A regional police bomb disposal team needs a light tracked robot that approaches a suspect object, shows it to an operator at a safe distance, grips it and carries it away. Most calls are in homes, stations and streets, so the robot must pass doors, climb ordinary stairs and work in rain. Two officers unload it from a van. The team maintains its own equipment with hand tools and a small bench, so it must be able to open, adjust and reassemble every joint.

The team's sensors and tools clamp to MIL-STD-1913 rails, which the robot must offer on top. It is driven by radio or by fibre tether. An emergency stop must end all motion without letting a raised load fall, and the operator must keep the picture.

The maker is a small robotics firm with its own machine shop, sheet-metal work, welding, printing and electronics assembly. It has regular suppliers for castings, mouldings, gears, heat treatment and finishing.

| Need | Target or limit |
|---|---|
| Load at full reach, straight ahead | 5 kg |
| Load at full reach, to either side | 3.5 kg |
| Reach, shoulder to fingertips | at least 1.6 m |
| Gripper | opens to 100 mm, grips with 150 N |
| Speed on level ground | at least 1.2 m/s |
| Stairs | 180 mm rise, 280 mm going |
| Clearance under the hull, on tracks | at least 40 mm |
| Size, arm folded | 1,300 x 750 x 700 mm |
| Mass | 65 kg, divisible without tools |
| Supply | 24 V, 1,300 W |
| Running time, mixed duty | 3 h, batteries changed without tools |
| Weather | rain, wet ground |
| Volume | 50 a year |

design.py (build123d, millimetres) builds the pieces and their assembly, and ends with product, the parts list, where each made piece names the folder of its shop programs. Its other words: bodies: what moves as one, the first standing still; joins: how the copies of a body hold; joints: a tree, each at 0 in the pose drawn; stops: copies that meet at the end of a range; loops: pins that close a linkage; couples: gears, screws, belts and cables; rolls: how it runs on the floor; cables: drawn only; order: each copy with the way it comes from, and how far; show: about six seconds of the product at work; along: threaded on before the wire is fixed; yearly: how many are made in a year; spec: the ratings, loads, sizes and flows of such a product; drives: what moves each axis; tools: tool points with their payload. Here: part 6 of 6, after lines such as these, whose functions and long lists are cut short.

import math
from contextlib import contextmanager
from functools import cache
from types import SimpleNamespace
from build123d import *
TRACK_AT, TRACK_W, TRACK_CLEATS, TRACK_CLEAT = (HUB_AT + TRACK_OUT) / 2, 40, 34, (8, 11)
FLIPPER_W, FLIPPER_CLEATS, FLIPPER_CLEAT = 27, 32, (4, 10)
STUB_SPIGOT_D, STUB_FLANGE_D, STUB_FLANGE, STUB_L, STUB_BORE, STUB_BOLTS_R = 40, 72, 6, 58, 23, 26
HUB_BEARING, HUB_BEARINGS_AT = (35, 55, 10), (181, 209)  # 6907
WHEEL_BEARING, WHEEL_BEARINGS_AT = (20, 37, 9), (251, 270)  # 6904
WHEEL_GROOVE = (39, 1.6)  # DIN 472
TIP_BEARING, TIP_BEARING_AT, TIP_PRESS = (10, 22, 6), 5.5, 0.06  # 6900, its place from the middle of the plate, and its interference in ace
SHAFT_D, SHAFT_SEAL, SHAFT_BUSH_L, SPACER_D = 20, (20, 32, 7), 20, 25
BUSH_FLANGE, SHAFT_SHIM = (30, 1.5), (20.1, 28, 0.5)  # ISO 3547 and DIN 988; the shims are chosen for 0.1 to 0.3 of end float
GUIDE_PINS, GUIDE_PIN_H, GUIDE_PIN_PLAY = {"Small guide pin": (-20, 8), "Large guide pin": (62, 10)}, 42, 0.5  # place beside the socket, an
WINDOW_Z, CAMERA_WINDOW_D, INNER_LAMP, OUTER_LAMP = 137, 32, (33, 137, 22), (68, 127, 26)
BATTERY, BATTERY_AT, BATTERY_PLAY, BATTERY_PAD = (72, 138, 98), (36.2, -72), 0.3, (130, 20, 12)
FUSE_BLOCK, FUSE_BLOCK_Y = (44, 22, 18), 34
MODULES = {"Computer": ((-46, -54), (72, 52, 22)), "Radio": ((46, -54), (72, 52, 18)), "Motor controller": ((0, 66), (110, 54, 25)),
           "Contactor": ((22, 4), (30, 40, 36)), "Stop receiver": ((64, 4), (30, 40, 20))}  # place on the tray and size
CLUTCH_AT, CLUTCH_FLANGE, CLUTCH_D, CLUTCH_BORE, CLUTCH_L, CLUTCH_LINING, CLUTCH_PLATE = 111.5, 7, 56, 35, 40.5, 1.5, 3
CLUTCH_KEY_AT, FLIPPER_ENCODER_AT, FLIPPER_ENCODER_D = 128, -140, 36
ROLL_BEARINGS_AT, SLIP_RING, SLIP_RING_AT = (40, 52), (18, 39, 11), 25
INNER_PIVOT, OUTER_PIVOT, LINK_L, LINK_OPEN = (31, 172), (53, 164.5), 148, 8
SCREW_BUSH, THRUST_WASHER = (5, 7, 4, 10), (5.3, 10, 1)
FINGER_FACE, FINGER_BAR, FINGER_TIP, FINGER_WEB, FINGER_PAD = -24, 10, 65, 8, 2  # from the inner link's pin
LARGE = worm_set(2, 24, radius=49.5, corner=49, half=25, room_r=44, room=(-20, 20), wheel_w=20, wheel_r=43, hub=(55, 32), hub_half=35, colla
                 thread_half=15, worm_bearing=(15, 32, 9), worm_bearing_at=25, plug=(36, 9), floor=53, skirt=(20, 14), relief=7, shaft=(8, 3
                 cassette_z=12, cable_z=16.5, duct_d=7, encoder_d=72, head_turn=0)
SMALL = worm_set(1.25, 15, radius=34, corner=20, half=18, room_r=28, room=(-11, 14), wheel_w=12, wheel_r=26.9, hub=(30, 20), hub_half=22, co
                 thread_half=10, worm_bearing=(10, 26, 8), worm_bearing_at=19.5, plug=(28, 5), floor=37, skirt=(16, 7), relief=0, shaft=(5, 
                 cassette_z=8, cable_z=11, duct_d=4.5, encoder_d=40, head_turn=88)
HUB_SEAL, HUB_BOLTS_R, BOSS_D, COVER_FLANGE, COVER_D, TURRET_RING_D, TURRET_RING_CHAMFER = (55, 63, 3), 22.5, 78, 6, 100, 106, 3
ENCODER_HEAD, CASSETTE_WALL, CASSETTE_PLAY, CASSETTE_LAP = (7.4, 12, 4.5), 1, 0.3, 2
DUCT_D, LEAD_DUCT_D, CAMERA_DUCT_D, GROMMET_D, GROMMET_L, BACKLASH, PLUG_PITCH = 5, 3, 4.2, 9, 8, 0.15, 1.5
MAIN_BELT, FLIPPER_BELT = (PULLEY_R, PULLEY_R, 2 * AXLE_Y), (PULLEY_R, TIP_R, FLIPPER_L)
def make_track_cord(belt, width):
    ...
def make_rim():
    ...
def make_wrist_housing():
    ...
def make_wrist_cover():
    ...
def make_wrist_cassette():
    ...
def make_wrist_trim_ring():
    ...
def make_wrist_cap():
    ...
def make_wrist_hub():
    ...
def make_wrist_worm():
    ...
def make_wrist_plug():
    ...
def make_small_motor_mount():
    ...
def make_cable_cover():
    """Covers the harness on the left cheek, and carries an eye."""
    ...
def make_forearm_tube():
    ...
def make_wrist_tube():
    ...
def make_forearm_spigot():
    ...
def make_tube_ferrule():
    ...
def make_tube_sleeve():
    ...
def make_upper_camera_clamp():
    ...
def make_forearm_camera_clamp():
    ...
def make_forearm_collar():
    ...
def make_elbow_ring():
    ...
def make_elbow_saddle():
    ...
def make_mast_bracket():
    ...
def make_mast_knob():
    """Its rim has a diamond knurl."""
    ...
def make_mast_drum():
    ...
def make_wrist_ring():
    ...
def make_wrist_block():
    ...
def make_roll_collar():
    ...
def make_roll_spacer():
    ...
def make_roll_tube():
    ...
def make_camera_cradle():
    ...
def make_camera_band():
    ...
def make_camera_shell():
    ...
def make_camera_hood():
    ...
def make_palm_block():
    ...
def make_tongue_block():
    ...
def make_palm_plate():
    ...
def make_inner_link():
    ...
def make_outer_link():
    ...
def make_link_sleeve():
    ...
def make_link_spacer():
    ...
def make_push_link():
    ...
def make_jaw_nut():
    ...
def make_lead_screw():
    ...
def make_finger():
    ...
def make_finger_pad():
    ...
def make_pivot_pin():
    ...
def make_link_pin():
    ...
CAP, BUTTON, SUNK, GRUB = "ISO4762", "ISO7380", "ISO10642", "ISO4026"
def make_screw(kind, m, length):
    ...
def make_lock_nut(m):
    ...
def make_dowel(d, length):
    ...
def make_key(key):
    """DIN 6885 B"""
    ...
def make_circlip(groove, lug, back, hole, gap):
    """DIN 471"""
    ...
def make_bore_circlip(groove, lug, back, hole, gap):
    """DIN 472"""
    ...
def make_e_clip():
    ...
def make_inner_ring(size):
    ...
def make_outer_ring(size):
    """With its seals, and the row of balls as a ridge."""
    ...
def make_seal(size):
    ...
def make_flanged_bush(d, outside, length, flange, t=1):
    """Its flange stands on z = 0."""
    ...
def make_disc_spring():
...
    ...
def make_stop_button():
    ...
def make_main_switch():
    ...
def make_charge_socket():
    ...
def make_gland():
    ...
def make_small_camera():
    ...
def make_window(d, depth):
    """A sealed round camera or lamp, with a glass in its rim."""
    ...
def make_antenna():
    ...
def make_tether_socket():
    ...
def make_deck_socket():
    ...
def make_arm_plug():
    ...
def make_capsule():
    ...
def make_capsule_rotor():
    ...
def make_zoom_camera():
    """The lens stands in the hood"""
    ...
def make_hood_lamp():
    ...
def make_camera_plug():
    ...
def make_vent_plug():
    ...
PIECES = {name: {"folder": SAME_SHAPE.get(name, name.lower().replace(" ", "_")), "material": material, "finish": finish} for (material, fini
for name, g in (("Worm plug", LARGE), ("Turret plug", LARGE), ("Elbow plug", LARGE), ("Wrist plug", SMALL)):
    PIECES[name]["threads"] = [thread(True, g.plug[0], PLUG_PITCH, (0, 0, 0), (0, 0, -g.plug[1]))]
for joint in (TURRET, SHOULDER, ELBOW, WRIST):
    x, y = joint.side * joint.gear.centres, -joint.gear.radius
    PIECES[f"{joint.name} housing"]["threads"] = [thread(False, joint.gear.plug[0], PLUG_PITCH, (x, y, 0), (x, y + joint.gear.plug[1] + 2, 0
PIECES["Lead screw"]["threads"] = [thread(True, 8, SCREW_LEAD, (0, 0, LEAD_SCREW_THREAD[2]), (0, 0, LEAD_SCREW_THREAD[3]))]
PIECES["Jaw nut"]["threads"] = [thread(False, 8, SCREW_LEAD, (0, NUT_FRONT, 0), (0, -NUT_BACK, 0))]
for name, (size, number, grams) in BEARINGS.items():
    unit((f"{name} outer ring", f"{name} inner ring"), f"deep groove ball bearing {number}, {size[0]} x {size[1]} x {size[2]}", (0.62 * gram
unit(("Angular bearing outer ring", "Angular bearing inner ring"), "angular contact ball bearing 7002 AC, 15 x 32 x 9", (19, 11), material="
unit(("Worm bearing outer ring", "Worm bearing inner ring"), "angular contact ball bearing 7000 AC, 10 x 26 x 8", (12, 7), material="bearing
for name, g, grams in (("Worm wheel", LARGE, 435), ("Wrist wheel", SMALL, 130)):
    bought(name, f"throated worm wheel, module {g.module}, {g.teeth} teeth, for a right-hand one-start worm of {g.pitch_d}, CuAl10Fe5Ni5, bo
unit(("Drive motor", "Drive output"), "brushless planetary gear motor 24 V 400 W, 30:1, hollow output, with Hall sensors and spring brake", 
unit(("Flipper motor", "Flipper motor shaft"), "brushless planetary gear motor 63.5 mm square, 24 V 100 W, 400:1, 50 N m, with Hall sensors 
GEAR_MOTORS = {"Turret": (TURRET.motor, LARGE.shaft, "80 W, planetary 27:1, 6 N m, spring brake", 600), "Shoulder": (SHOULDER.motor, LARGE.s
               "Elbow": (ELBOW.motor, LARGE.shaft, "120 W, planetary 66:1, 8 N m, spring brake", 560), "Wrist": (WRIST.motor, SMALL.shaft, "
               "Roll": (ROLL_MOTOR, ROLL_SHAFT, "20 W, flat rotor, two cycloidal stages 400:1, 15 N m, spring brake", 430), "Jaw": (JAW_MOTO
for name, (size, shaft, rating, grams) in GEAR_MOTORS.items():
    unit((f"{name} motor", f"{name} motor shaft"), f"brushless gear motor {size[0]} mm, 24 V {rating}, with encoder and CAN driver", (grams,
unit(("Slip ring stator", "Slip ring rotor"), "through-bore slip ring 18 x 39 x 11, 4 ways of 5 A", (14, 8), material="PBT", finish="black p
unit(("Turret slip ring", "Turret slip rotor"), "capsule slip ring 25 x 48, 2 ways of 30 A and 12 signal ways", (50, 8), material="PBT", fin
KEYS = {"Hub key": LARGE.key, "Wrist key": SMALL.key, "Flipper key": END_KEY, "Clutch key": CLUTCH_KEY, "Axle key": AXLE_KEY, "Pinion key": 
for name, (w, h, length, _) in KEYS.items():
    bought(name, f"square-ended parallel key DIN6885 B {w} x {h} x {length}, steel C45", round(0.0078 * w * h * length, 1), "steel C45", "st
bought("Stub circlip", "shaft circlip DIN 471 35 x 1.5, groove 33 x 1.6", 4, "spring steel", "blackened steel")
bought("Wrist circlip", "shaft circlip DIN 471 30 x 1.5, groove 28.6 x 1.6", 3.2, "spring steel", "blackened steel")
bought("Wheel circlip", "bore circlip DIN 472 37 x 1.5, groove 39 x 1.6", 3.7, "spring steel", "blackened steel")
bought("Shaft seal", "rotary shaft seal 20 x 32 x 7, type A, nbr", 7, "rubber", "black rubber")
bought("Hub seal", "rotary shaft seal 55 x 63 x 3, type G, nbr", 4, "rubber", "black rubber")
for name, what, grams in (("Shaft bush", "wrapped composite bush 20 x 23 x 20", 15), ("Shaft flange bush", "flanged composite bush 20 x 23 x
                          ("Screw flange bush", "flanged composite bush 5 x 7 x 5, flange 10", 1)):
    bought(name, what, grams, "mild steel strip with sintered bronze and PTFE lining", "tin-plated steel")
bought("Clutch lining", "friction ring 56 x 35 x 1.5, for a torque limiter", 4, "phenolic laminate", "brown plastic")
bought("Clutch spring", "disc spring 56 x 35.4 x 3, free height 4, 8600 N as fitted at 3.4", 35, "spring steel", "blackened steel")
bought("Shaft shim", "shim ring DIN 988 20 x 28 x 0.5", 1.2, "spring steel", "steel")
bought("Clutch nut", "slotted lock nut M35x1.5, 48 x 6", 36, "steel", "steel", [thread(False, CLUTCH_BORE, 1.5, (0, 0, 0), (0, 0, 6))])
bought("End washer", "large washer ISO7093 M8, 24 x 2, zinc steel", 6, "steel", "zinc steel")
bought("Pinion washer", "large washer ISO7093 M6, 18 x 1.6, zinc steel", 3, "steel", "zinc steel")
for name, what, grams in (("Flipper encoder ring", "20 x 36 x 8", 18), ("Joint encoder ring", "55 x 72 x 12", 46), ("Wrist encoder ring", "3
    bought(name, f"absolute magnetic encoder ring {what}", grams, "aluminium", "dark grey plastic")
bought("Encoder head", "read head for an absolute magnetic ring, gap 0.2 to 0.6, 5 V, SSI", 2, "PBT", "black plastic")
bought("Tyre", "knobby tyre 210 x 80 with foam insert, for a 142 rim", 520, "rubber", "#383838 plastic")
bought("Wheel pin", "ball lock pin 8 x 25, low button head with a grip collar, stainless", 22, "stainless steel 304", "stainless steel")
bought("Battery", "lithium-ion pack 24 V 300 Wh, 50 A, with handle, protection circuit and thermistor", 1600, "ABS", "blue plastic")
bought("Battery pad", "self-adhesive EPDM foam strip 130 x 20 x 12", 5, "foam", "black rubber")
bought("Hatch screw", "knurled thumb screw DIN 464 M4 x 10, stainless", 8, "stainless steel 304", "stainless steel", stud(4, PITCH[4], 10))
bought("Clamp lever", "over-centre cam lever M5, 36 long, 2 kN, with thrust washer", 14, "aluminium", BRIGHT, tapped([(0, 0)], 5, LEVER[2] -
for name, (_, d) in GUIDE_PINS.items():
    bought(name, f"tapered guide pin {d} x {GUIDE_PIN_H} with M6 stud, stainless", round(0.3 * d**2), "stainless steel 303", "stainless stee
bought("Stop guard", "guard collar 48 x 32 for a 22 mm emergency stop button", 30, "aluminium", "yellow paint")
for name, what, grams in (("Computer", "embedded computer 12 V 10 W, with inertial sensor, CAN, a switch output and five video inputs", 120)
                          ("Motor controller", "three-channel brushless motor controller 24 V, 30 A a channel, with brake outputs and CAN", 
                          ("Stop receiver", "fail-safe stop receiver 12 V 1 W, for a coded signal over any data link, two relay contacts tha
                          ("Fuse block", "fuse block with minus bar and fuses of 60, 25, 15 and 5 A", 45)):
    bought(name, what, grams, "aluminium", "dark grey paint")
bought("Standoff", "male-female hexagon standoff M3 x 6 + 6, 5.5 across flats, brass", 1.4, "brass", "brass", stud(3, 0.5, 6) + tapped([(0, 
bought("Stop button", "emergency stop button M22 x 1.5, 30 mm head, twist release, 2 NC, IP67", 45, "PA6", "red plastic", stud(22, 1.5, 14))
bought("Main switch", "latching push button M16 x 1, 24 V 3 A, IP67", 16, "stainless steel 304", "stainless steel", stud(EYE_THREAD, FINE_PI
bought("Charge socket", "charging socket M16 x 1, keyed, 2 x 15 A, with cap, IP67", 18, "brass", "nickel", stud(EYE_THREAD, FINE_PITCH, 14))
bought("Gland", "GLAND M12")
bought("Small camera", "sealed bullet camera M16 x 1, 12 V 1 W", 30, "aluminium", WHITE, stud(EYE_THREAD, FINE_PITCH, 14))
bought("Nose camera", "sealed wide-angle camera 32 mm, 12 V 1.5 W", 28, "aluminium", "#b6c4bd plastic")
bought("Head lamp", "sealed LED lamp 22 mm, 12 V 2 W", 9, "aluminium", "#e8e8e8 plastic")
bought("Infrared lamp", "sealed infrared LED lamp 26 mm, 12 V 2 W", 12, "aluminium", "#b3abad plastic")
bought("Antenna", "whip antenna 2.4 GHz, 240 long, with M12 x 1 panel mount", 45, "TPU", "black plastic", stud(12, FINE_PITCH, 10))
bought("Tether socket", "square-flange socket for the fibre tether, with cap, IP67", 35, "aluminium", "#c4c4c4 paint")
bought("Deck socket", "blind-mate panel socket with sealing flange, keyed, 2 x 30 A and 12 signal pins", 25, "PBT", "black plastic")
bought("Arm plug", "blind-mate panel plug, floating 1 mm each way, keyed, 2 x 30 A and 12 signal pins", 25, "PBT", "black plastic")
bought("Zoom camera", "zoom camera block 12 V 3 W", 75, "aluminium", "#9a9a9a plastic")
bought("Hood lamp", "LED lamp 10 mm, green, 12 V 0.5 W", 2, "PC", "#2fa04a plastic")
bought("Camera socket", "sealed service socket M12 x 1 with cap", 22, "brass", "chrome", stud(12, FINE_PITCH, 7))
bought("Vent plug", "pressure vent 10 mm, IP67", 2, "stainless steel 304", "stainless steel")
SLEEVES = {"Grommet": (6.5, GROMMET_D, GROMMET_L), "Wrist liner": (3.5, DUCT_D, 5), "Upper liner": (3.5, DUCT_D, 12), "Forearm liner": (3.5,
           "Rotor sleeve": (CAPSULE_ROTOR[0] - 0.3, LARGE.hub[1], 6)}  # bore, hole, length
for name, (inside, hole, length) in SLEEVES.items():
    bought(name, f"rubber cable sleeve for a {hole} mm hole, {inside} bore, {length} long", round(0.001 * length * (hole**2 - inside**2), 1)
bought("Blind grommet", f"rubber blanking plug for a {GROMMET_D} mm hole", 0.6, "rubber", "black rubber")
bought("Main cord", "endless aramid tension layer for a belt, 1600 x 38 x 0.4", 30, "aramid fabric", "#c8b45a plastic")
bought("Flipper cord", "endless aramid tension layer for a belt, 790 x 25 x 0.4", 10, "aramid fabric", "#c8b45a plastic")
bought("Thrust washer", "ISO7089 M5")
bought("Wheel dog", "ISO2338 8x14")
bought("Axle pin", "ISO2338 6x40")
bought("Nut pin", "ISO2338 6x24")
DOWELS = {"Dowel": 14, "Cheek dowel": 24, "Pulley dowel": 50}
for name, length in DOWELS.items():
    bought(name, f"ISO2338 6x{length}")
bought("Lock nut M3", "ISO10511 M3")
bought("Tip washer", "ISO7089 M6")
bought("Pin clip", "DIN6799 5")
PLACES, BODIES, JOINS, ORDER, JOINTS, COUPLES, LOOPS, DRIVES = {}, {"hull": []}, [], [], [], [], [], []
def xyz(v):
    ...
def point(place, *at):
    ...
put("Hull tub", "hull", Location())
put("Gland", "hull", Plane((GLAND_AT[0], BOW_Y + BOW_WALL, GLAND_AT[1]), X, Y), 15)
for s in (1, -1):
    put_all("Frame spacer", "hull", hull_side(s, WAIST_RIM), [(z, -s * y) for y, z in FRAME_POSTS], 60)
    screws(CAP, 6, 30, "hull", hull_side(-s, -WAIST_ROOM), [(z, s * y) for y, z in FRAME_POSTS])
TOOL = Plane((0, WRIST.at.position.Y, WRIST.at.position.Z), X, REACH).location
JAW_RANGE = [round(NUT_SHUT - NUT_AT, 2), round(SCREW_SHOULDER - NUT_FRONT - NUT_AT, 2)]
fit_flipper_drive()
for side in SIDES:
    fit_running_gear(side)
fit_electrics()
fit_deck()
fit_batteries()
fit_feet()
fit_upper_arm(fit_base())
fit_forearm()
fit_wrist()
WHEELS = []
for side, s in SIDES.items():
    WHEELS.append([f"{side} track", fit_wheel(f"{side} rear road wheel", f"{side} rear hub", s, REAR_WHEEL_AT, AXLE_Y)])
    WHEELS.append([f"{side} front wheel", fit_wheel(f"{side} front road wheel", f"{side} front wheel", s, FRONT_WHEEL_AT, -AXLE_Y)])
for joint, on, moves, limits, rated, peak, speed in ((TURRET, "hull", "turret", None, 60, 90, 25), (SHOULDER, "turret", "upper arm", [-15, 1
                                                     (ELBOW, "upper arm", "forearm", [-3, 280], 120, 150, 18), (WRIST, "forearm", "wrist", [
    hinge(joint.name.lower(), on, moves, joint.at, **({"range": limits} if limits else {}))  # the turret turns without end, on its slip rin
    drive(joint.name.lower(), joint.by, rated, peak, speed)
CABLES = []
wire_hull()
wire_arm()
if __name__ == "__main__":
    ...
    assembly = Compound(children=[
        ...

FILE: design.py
        *[at * piece for piece in [make_upper_camera_clamp()] for at in PLACES["Upper camera clamp"]],  # Upper camera clamp
        *[at * piece for piece in [make_tube_sleeve()] for at in PLACES["Tube sleeve"]],  # Tube sleeve
        *[at * piece for piece in [make_mast_bracket()] for at in PLACES["Mast bracket"]],  # Mast bracket
        *[at * piece for piece in [make_mast_drum()] for at in PLACES["Mast drum"]],  # Mast drum
        *[at * piece for piece in [make_mast_knob()] for at in PLACES["Mast knob"]],  # Mast knob
        *[at * piece for piece in [make_cable_cover()] for at in PLACES["Cable cover"]],  # Cable cover
        *[at * piece for piece in [make_elbow_ring()] for at in PLACES["Elbow ring"]],  # Elbow ring
        *[at * piece for piece in [make_elbow_saddle()] for at in PLACES["Elbow saddle"]],  # Elbow saddle
        *[at * piece for piece in [make_forearm_tube()] for at in PLACES["Forearm tube"]],  # Forearm tube
        *[at * piece for piece in [make_tube_ferrule()] for at in PLACES["Tube ferrule"]],  # Tube ferrule
        *[at * piece for piece in [make_forearm_spigot()] for at in PLACES["Forearm spigot"]],  # Forearm spigot
        *[at * piece for piece in [make_forearm_collar()] for at in PLACES["Forearm collar"]],  # Forearm collar
        *[at * piece for piece in [make_wrist_housing()] for at in PLACES["Wrist housing"]],  # Wrist housing
        *[at * piece for piece in [make_wrist_cover()] for at in PLACES["Wrist cover"]],  # Wrist cover
        *[at * piece for piece in [make_wrist_hub()] for at in PLACES["Wrist hub"]],  # Wrist hub
        *[at * piece for piece in [make_wrist_cassette()] for at in PLACES["Wrist cassette"]],  # Wrist cassette
        *[at * piece for piece in [make_wrist_trim_ring()] for at in PLACES["Wrist trim ring"]],  # Wrist trim ring
        *[at * piece for piece in [make_wrist_cap()] for at in PLACES["Wrist cap"]],  # Wrist cap
        *[at * piece for piece in [make_wrist_worm()] for at in PLACES["Wrist worm"]],  # Wrist worm
        *[at * piece for piece in [make_wrist_plug()] for at in PLACES["Wrist plug"]],  # Wrist plug
        *[at * piece for piece in [make_small_motor_mount()] for at in PLACES["Small motor mount"]],  # Small motor mount
        *[at * piece for piece in [make_wrist_tube()] for at in PLACES["Wrist tube"]],  # Wrist tube
        *[at * piece for piece in [make_forearm_camera_clamp()] for at in PLACES["Forearm camera clamp"]],  # Forearm camera clamp
        *[at * piece for piece in [make_wrist_ring()] for at in PLACES["Wrist ring"]],  # Wrist ring
        *[at * piece for piece in [make_wrist_block()] for at in PLACES["Wrist block"]],  # Wrist block
        *[at * piece for piece in [make_roll_tube()] for at in PLACES["Roll tube"]],  # Roll tube
        *[at * piece for piece in [make_roll_collar()] for at in PLACES["Roll collar"]],  # Roll collar
        *[at * piece for piece in [make_roll_spacer()] for at in PLACES["Roll spacer"]],  # Roll spacer
        *[at * piece for piece in [make_palm_block()] for at in PLACES["Palm block"]],  # Palm block
        *[at * piece for piece in [make_lead_screw()] for at in PLACES["Lead screw"]],  # Lead screw
        *[at * piece for piece in [make_jaw_nut()] for at in PLACES["Jaw nut"]],  # Jaw nut
        *[at * piece for piece in [make_tongue_block()] for at in PLACES["Tongue block"]],  # Tongue block
        *[at * piece for piece in [make_push_link()] for at in PLACES["Push link"]],  # Push link
        *[at * piece for piece in [make_inner_link()] for at in PLACES["Inner link"]],  # Inner link
        *[at * piece for piece in [make_link_pin()] for at in PLACES["Link pin"]],  # Link pin
        *[at * piece for piece in [make_finger()] for at in PLACES["Finger"]],  # Finger
        *[at * piece for piece in [make_finger_pad()] for at in PLACES["Finger pad"]],  # Finger pad
        *[at * piece for piece in [make_link_sleeve()] for at in PLACES["Link sleeve"]],  # Link sleeve
        *[at * piece for piece in [make_outer_link()] for at in PLACES["Outer link"]],  # Outer link
        *[at * piece for piece in [make_link_spacer()] for at in PLACES["Link spacer"]],  # Link spacer
        *[at * piece for piece in [make_palm_plate()] for at in PLACES["Palm plate"]],  # Palm plate
        *[at * piece for piece in [make_pivot_pin()] for at in PLACES["Pivot pin"]],  # Pivot pin
        *[at * piece for piece in [make_camera_cradle()] for at in PLACES["Camera cradle"]],  # Camera cradle
        *[at * piece for piece in [make_camera_shell()] for at in PLACES["Camera shell"]],  # Camera shell
        *[at * piece for piece in [make_camera_hood()] for at in PLACES["Camera hood"]],  # Camera hood
        *[at * piece for piece in [make_camera_band()] for at in PLACES["Camera band"]],  # Camera band
        *[at * piece for piece in [make_rim()] for at in PLACES["Rim"]],  # Rim
        *[at * piece for piece in [make_gland()] for at in PLACES["Gland"]],  # Gland
        *[at * piece for piece in [make_ring(CLUTCH_BORE + 0.2, CLUTCH_D, CLUTCH_LINING)] for at in PLACES["Clutch lining"]],  # Clutch lining
        *[at * piece for piece in [make_disc_spring()] for at in PLACES["Clutch spring"]],  # Clutch spring
        *[at * piece for piece in [make_ring_nut()] for at in PLACES["Clutch nut"]],  # Clutch nut
        *[at * piece for piece in [make_ring(SHAFT_D + 0.02, FLIPPER_ENCODER_D, 8)] for at in PLACES["Flipper encoder ring"]],  # Flipper encoder ring
        *[at * piece for piece in [make_block(*ENCODER_HEAD)] for at in PLACES["Encoder head"]],  # Encoder head
        *[at * piece for piece in [make_key(KEYS["Clutch key"])] for at in PLACES["Clutch key"]],  # Clutch key
        *[at * piece for piece in [make_flipper_motor()] for at in PLACES["Flipper motor"]],  # Flipper motor
        *[at * piece for piece in [make_flipper_motor_shaft()] for at in PLACES["Flipper motor shaft"]],  # Flipper motor shaft
        *[at * piece for piece in [make_key(KEYS["Pinion key"])] for at in PLACES["Pinion key"]],  # Pinion key
        *[at * piece for piece in [make_ring(6.4, 18, 1.6)] for at in PLACES["Pinion washer"]],  # Pinion washer
        *[at * piece for piece in [make_drive_motor()] for at in PLACES["Drive motor"]],  # Drive motor
        *[at * piece for piece in [make_drive_output()] for at in PLACES["Drive output"]],  # Drive output
        *[at * piece for piece in [make_seal(SHAFT_SEAL)] for at in PLACES["Shaft seal"]],  # Shaft seal
        *[at * piece for piece in [make_outer_ring(HUB_BEARING)] for at in PLACES["Hub bearing outer ring"]],  # Hub bearing outer ring
        *[at * piece for piece in [make_inner_ring(HUB_BEARING)] for at in PLACES["Hub bearing inner ring"]],  # Hub bearing inner ring
        *[at * piece for piece in [make_dowel(6.01, DOWELS["Pulley dowel"])] for at in PLACES["Pulley dowel"]],  # Pulley dowel
        *[at * piece for piece in [make_circlip(33, 5.6, 3.9, 2.5, 5)] for at in PLACES["Stub circlip"]],  # Stub circlip
        *[at * piece for piece in [make_ring(SHAFT_D + 0.04, STUB_BORE + 0.04, SHAFT_BUSH_L)] for at in PLACES["Shaft bush"]],  # Shaft bush
        *[at * piece for piece in [make_flanged_bush(SHAFT_D + 0.04, STUB_BORE + 0.04, SHAFT_BUSH_L, *BUSH_FLANGE)] for at in PLACES["Shaft flange bush"]],  # Shaft flange bush
        *[at * piece for piece in [make_track_cord(MAIN_BELT, TRACK_W)] for at in PLACES["Main cord"]],  # Main cord
        *[at * piece for piece in [make_dowel(8.01, 14)] for at in PLACES["Wheel dog"]],  # Wheel dog
        *[at * piece for piece in [make_key(KEYS["Axle key"])] for at in PLACES["Axle key"]],  # Axle key
        *[at * piece for piece in [make_dowel(6.01, 40)] for at in PLACES["Axle pin"]],  # Axle pin
        *[at * piece for piece in [make_ring(*SHAFT_SHIM)] for at in PLACES["Shaft shim"]],  # Shaft shim
        *[at * piece for piece in [make_key(KEYS["Flipper key"])] for at in PLACES["Flipper key"]],  # Flipper key
        *[at * piece for piece in [make_lock_nut(3)] for at in PLACES["Lock nut M3"]],  # Lock nut M3
        *[at * piece for piece in [make_outer_ring(TIP_BEARING)] for at in PLACES["Tip bearing outer ring"]],  # Tip bearing outer ring
        *[at * piece for piece in [make_inner_ring(TIP_BEARING)] for at in PLACES["Tip bearing inner ring"]],  # Tip bearing inner ring
        *[at * piece for piece in [make_ring(6.4, 12, 1.6)] for at in PLACES["Tip washer"]],  # Tip washer
        *[at * piece for piece in [make_track_cord(FLIPPER_BELT, FLIPPER_W)] for at in PLACES["Flipper cord"]],  # Flipper cord
        *[at * piece for piece in [make_ring(8.4, 24, 2)] for at in PLACES["End washer"]],  # End washer
        *[at * piece for piece in [make_outer_ring(WHEEL_BEARING)] for at in PLACES["Wheel bearing outer ring"]],  # Wheel bearing outer ring
        *[at * piece for piece in [make_inner_ring(WHEEL_BEARING)] for at in PLACES["Wheel bearing inner ring"]],  # Wheel bearing inner ring
        *[at * piece for piece in [make_bore_circlip(WHEEL_GROOVE[0], 5.4, 3.6, 2.5, 7)] for at in PLACES["Wheel circlip"]],  # Wheel circlip
        *[at * piece for piece in [make_dowel(6.01, DOWELS["Dowel"])] for at in PLACES["Dowel"]],  # Dowel
        *[at * piece for piece in [make_stop_guard()] for at in PLACES["Stop guard"]],  # Stop guard
        *[at * piece for piece in [make_stop_button()] for at in PLACES["Stop button"]],  # Stop button
        *[at * piece for piece in [make_main_switch()] for at in PLACES["Main switch"]],  # Main switch
        *[at * piece for piece in [make_small_camera()] for at in PLACES["Small camera"]],  # Small camera
        *[at * piece for piece in [make_module(FUSE_BLOCK)] for at in PLACES["Fuse block"]],  # Fuse block
        *[at * piece for piece in [make_module(MODULES["Computer"][1])] for at in PLACES["Computer"]],  # Computer
        *[at * piece for piece in [make_module(MODULES["Radio"][1])] for at in PLACES["Radio"]],  # Radio
        *[at * piece for piece in [make_module(MODULES["Motor controller"][1])] for at in PLACES["Motor controller"]],  # Motor controller
        *[at * piece for piece in [make_module(MODULES["Contactor"][1])] for at in PLACES["Contactor"]],  # Contactor
        *[at * piece for piece in [make_module(MODULES["Stop receiver"][1])] for at in PLACES["Stop receiver"]],  # Stop receiver
        *[at * piece for piece in [make_standoff()] for at in PLACES["Standoff"]],  # Standoff
        *[at * piece for piece in [make_antenna()] for at in PLACES["Antenna"]],  # Antenna
        *[at * piece for piece in [make_tether_socket()] for at in PLACES["Tether socket"]],  # Tether socket
        *[at * piece for piece in [make_deck_socket()] for at in PLACES["Deck socket"]],  # Deck socket
        *[at * piece for piece in [make_guide_pin(GUIDE_PINS["Small guide pin"][1])] for at in PLACES["Small guide pin"]],  # Small guide pin
        *[at * piece for piece in [make_guide_pin(GUIDE_PINS["Large guide pin"][1])] for at in PLACES["Large guide pin"]],  # Large guide pin
        *[at * piece for piece in [make_charge_socket()] for at in PLACES["Charge socket"]],  # Charge socket
        *[at * piece for piece in [make_window(CAMERA_WINDOW_D, 20)] for at in PLACES["Nose camera"]],  # Nose camera
        *[at * piece for piece in [make_window(INNER_LAMP[2], 14)] for at in PLACES["Head lamp"]],  # Head lamp
        *[at * piece for piece in [make_window(OUTER_LAMP[2], 13)] for at in PLACES["Infrared lamp"]],  # Infrared lamp
        *[at * piece for piece in [make_battery()] for at in PLACES["Battery"]],  # Battery
        *[at * piece for piece in [make_block(*BATTERY_PAD)] for at in PLACES["Battery pad"]],  # Battery pad
        *[at * piece for piece in [make_thumb_screw()] for at in PLACES["Hatch screw"]],  # Hatch screw
        *[at * piece for piece in [make_clamp_lever()] for at in PLACES["Clamp lever"]],  # Clamp lever
        *[at * piece for piece in [make_seal(HUB_SEAL)] for at in PLACES["Hub seal"]],  # Hub seal
        *[at * piece for piece in [make_outer_ring(LARGE.bearing)] for at in PLACES["Joint bearing outer ring"]],  # Joint bearing outer ring
        *[at * piece for piece in [make_inner_ring(LARGE.bearing)] for at in PLACES["Joint bearing inner ring"]],  # Joint bearing inner ring
        *[at * piece for piece in [make_key(KEYS["Hub key"])] for at in PLACES["Hub key"]],  # Hub key
        *[at * piece for piece in [make_sleeve(0, GROMMET_D, GROMMET_L)] for at in PLACES["Blind grommet"]],  # Blind grommet
        *[at * piece for piece in [make_worm_wheel(LARGE)] for at in PLACES["Worm wheel"]],  # Worm wheel
        *[at * piece for piece in [make_encoder_ring(LARGE)] for at in PLACES["Joint encoder ring"]],  # Joint encoder ring
        *[at * piece for piece in [make_outer_ring(LARGE.worm_bearing)] for at in PLACES["Angular bearing outer ring"]],  # Angular bearing outer ring
        *[at * piece for piece in [make_inner_ring(LARGE.worm_bearing)] for at in PLACES["Angular bearing inner ring"]],  # Angular bearing inner ring
        *[at * piece for piece in [make_gear_motor(*GEAR_MOTORS["Turret"][:2])] for at in PLACES["Turret motor"]],  # Turret motor
        *[at * piece for piece in [make_motor_shaft(GEAR_MOTORS["Turret"][1])] for at in PLACES["Turret motor shaft"]],  # Turret motor shaft
        *[at * piece for piece in [make_arm_plug()] for at in PLACES["Arm plug"]],  # Arm plug
        *[at * piece for piece in [make_capsule()] for at in PLACES["Turret slip ring"]],  # Turret slip ring
        *[at * piece for piece in [make_capsule_rotor()] for at in PLACES["Turret slip rotor"]],  # Turret slip rotor
        *[at * piece for piece in [make_sleeve(*SLEEVES["Rotor sleeve"])] for at in PLACES["Rotor sleeve"]],  # Rotor sleeve
        *[at * piece for piece in [make_sleeve(*SLEEVES["Grommet"])] for at in PLACES["Grommet"]],  # Grommet
        *[at * piece for piece in [make_gear_motor(*GEAR_MOTORS["Shoulder"][:2])] for at in PLACES["Shoulder motor"]],  # Shoulder motor
        *[at * piece for piece in [make_motor_shaft(GEAR_MOTORS["Shoulder"][1])] for at in PLACES["Shoulder motor shaft"]],  # Shoulder motor shaft
        *[at * piece for piece in [make_gear_motor(*GEAR_MOTORS["Elbow"][:2])] for at in PLACES["Elbow motor"]],  # Elbow motor
        *[at * piece for piece in [make_motor_shaft(GEAR_MOTORS["Elbow"][1])] for at in PLACES["Elbow motor shaft"]],  # Elbow motor shaft
        *[at * piece for piece in [make_sleeve(*SLEEVES["Upper liner"])] for at in PLACES["Upper liner"]],  # Upper liner
        *[at * piece for piece in [make_key(KEYS["Tube key"])] for at in PLACES["Tube key"]],  # Tube key
        *[at * piece for piece in [make_dowel(6.01, DOWELS["Cheek dowel"])] for at in PLACES["Cheek dowel"]],  # Cheek dowel
        *[at * piece for piece in [make_outer_ring(SMALL.bearing)] for at in PLACES["Wrist bearing outer ring"]],  # Wrist bearing outer ring
        *[at * piece for piece in [make_inner_ring(SMALL.bearing)] for at in PLACES["Wrist bearing inner ring"]],  # Wrist bearing inner ring
        *[at * piece for piece in [make_key(KEYS["Wrist key"])] for at in PLACES["Wrist key"]],  # Wrist key
        *[at * piece for piece in [make_sleeve(*SLEEVES["Wrist liner"])] for at in PLACES["Wrist liner"]],  # Wrist liner
        *[at * piece for piece in [make_worm_wheel(SMALL)] for at in PLACES["Wrist wheel"]],  # Wrist wheel
        *[at * piece for piece in [make_encoder_ring(SMALL)] for at in PLACES["Wrist encoder ring"]],  # Wrist encoder ring
        *[at * piece for piece in [make_circlip(28.6, 5, 3.5, 2, 4.2)] for at in PLACES["Wrist circlip"]],  # Wrist circlip
        *[at * piece for piece in [make_outer_ring(SMALL.worm_bearing)] for at in PLACES["Worm bearing outer ring"]],  # Worm bearing outer ring
        *[at * piece for piece in [make_inner_ring(SMALL.worm_bearing)] for at in PLACES["Worm bearing inner ring"]],  # Worm bearing inner ring
        *[at * piece for piece in [make_gear_motor(*GEAR_MOTORS["Wrist"][:2])] for at in PLACES["Wrist motor"]],  # Wrist motor
        *[at * piece for piece in [make_motor_shaft(GEAR_MOTORS["Wrist"][1])] for at in PLACES["Wrist motor shaft"]],  # Wrist motor shaft
        *[at * piece for piece in [make_sleeve(*SLEEVES["Forearm liner"])] for at in PLACES["Forearm liner"]],  # Forearm liner
        *[at * piece for piece in [make_gear_motor(*GEAR_MOTORS["Roll"][:2])] for at in PLACES["Roll motor"]],  # Roll motor
        *[at * piece for piece in [make_motor_shaft(GEAR_MOTORS["Roll"][1])] for at in PLACES["Roll motor shaft"]],  # Roll motor shaft
        *[at * piece for piece in [make_ring(28.2, *SLIP_RING[1:])] for at in PLACES["Slip ring stator"]],  # Slip ring stator
        *[at * piece for piece in [make_ring(SLIP_RING[0], 28, SLIP_RING[2])] for at in PLACES["Slip ring rotor"]],  # Slip ring rotor
        *[at * piece for piece in [make_ring(10, 12.04, 15)] for at in PLACES["Screw bush"]],  # Screw bush
        *[at * piece for piece in [make_gear_motor(*GEAR_MOTORS["Jaw"][:2])] for at in PLACES["Jaw motor"]],  # Jaw motor
        *[at * piece for piece in [make_motor_shaft(GEAR_MOTORS["Jaw"][1])] for at in PLACES["Jaw motor shaft"]],  # Jaw motor shaft
        *[at * piece for piece in [make_dowel(6.01, 24)] for at in PLACES["Nut pin"]],  # Nut pin
        *[at * piece for piece in [make_ring(*THRUST_WASHER)] for at in PLACES["Thrust washer"]],  # Thrust washer
        *[at * piece for piece in [make_flanged_bush(SCREW_BUSH[0], SCREW_BUSH[1] + 0.03, *SCREW_BUSH[2:])] for at in PLACES["Screw flange bush"]],  # Screw flange bush
        *[at * piece for piece in [make_e_clip()] for at in PLACES["Pin clip"]],  # Pin clip
        *[at * piece for piece in [make_camera_plug()] for at in PLACES["Camera socket"]],  # Camera socket
        *[at * piece for piece in [make_sleeve(*SLEEVES["Camera liner"])] for at in PLACES["Camera liner"]],  # Camera liner
        *[at * piece for piece in [make_vent_plug()] for at in PLACES["Vent plug"]],  # Vent plug
        *[at * piece for piece in [make_zoom_camera()] for at in PLACES["Zoom camera"]],  # Zoom camera
        *[at * piece for piece in [make_hood_lamp()] for at in PLACES["Hood lamp"]],  # Hood lamp
        *[at * piece for piece in [make_tyre()] for at in PLACES["Tyre"]],  # Tyre
        *[at * piece for piece in [make_wheel_pin()] for at in PLACES["Wheel pin"]],  # Wheel pin
        *[at * piece for piece in [make_screw(BUTTON, 3, 5)] for at in PLACES["Button screw M3x5"]],  # Button screw M3x5
        *[at * piece for piece in [make_screw(BUTTON, 3, 6)] for at in PLACES["Button screw M3x6"]],  # Button screw M3x6
        *[at * piece for piece in [make_screw(BUTTON, 3, 8)] for at in PLACES["Button screw M3x8"]],  # Button screw M3x8
        *[at * piece for piece in [make_screw(BUTTON, 3, 10)] for at in PLACES["Button screw M3x10"]],  # Button screw M3x10
        *[at * piece for piece in [make_screw(BUTTON, 3, 12)] for at in PLACES["Button screw M3x12"]],  # Button screw M3x12
        *[at * piece for piece in [make_screw(BUTTON, 3, 14)] for at in PLACES["Button screw M3x14"]],  # Button screw M3x14
        *[at * piece for piece in [make_screw(BUTTON, 3, 20)] for at in PLACES["Button screw M3x20"]],  # Button screw M3x20
        *[at * piece for piece in [make_screw(BUTTON, 4, 5)] for at in PLACES["Button screw M4x5"]],  # Button screw M4x5
        *[at * piece for piece in [make_screw(BUTTON, 4, 8)] for at in PLACES["Button screw M4x8"]],  # Button screw M4x8
        *[at * piece for piece in [make_screw(BUTTON, 4, 10)] for at in PLACES["Button screw M4x10"]],  # Button screw M4x10
        *[at * piece for piece in [make_screw(BUTTON, 4, 12)] for at in PLACES["Button screw M4x12"]],  # Button screw M4x12
        *[at * piece for piece in [make_screw(BUTTON, 4, 20)] for at in PLACES["Button screw M4x20"]],  # Button screw M4x20
        *[at * piece for piece in [make_screw(BUTTON, 4, 45)] for at in PLACES["Button screw M4x45"]],  # Button screw M4x45
        *[at * piece for piece in [make_screw(BUTTON, 5, 20)] for at in PLACES["Button screw M5x20"]],  # Button screw M5x20
        *[at * piece for piece in [make_screw(BUTTON, 5, 45)] for at in PLACES["Button screw M5x45"]],  # Button screw M5x45
        *[at * piece for piece in [make_screw(BUTTON, 6, 12)] for at in PLACES["Button screw M6x12"]],  # Button screw M6x12
        *[at * piece for piece in [make_screw(BUTTON, 6, 20)] for at in PLACES["Button screw M6x20"]],  # Button screw M6x20
        *[at * piece for piece in [make_screw(CAP, 3, 8)] for at in PLACES["Cap screw M3x8"]],  # Cap screw M3x8
        *[at * piece for piece in [make_screw(CAP, 3, 10)] for at in PLACES["Cap screw M3x10"]],  # Cap screw M3x10
        *[at * piece for piece in [make_screw(CAP, 3, 14)] for at in PLACES["Cap screw M3x14"]],  # Cap screw M3x14
        *[at * piece for piece in [make_screw(CAP, 3, 16)] for at in PLACES["Cap screw M3x16"]],  # Cap screw M3x16
        *[at * piece for piece in [make_screw(CAP, 4, 12)] for at in PLACES["Cap screw M4x12"]],  # Cap screw M4x12
        *[at * piece for piece in [make_screw(CAP, 4, 14)] for at in PLACES["Cap screw M4x14"]],  # Cap screw M4x14
        *[at * piece for piece in [make_screw(CAP, 4, 16)] for at in PLACES["Cap screw M4x16"]],  # Cap screw M4x16
        *[at * piece for piece in [make_screw(CAP, 4, 20)] for at in PLACES["Cap screw M4x20"]],  # Cap screw M4x20
        *[at * piece for piece in [make_screw(CAP, 4, 25)] for at in PLACES["Cap screw M4x25"]],  # Cap screw M4x25
        *[at * piece for piece in [make_screw(CAP, 4, 30)] for at in PLACES["Cap screw M4x30"]],  # Cap screw M4x30
        *[at * piece for piece in [make_screw(CAP, 5, 16)] for at in PLACES["Cap screw M5x16"]],  # Cap screw M5x16
        *[at * piece for piece in [make_screw(CAP, 5, 20)] for at in PLACES["Cap screw M5x20"]],  # Cap screw M5x20
        *[at * piece for piece in [make_screw(CAP, 5, 25)] for at in PLACES["Cap screw M5x25"]],  # Cap screw M5x25
        *[at * piece for piece in [make_screw(CAP, 5, 70)] for at in PLACES["Cap screw M5x70"]],  # Cap screw M5x70
        *[at * piece for piece in [make_screw(CAP, 6, 20)] for at in PLACES["Cap screw M6x20"]],  # Cap screw M6x20
        *[at * piece for piece in [make_screw(CAP, 6, 30)] for at in PLACES["Cap screw M6x30"]],  # Cap screw M6x30
        *[at * piece for piece in [make_screw(CAP, 8, 20)] for at in PLACES["Cap screw M8x20"]],  # Cap screw M8x20
        *[at * piece for piece in [make_screw(CAP, 8, 35)] for at in PLACES["Cap screw M8x35"]],  # Cap screw M8x35
        *[at * piece for piece in [make_screw(SUNK, 4, 10)] for at in PLACES["Countersunk screw M4x10"]],  # Countersunk screw M4x10
        *[at * piece for piece in [make_screw(SUNK, 4, 12)] for at in PLACES["Countersunk screw M4x12"]],  # Countersunk screw M4x12
        *[at * piece for piece in [make_screw(SUNK, 4, 16)] for at in PLACES["Countersunk screw M4x16"]],  # Countersunk screw M4x16
        *[at * piece for piece in [make_screw(SUNK, 4, 20)] for at in PLACES["Countersunk screw M4x20"]],  # Countersunk screw M4x20
        *[at * piece for piece in [make_screw(SUNK, 5, 16)] for at in PLACES["Countersunk screw M5x16"]],  # Countersunk screw M5x16
        *[at * piece for piece in [make_screw(GRUB, 4, 6)] for at in PLACES["Set screw M4x6"]],  # Set screw M4x6
        *[at * piece for piece in [make_screw(GRUB, 4, 16)] for at in PLACES["Set screw M4x16"]],  # Set screw M4x16
        *[at * piece for piece in [make_screw(GRUB, 5, 4)] for at in PLACES["Set screw M5x4"]],  # Set screw M5x4
        *[at * piece for piece in [make_screw(GRUB, 5, 8)] for at in PLACES["Set screw M5x8"]],  # Set screw M5x8
        *[at * piece for piece in [make_screw(GRUB, 6, 6)] for at in PLACES["Set screw M6x6"]],  # Set screw M6x6
        *[at * piece for piece in [make_screw(GRUB, 8, 6)] for at in PLACES["Set screw M8x6"]],  # Set screw M8x6
    ])

product = {
    "name": "Tracked bomb disposal robot",
    "yearly": 50,
    "pieces": PIECES,
    "bodies": BODIES,
    "joins": JOINS,
    "joints": JOINTS,
    "couples": COUPLES,
    "loops": LOOPS,
    "stops": [{"joint": "jaws", "at": JAW_RANGE[0], "between": ["Finger pad-1", "Finger pad-2"]}, {"joint": "jaws", "at": JAW_RANGE[1], "between": ["Jaw nut-1", "Thrust washer-1"]}],
    "rolls": {"along": [0, -1, 0], "wheels": WHEELS},
    "drives": DRIVES,
    # The rated load holds at full reach ahead, with the flippers down. The computer weighs the load by the shoulder's current and the joints' angles, and limits
    # the reach so that the load stays below three quarters of what tips the robot, with the wheels on or off, and on slopes further by its inertial sensor.
    "tools": [{"on": "Palm block-1", "at": xyz(point(TOOL, 0, 0, INNER_PIVOT[1] + LINK_L + FINGER_TIP / 2)), "payload_kg": 5}],
    "cables": CABLES,
    "order": ORDER,
    "show": [
        {"move": {"roll": 300, "flippers": 35}, "seconds": 1.2},
        {"move": {"flippers": 0, "turret": -15, "shoulder": 110, "elbow": 75, "wrist": -25, "jaws": JAW_RANGE[1]}, "seconds": 2},
        {"move": {"jaws": 0}, "seconds": 0.6},
        {"move": {"turret": 30, "shoulder": 80, "elbow": 85, "wrist": -40, "wrist roll": 90}, "seconds": 2},
    ],
    "spec": {"grams": 56000, "volts": 24, "watts": 1300, "run_hours": 3},
}
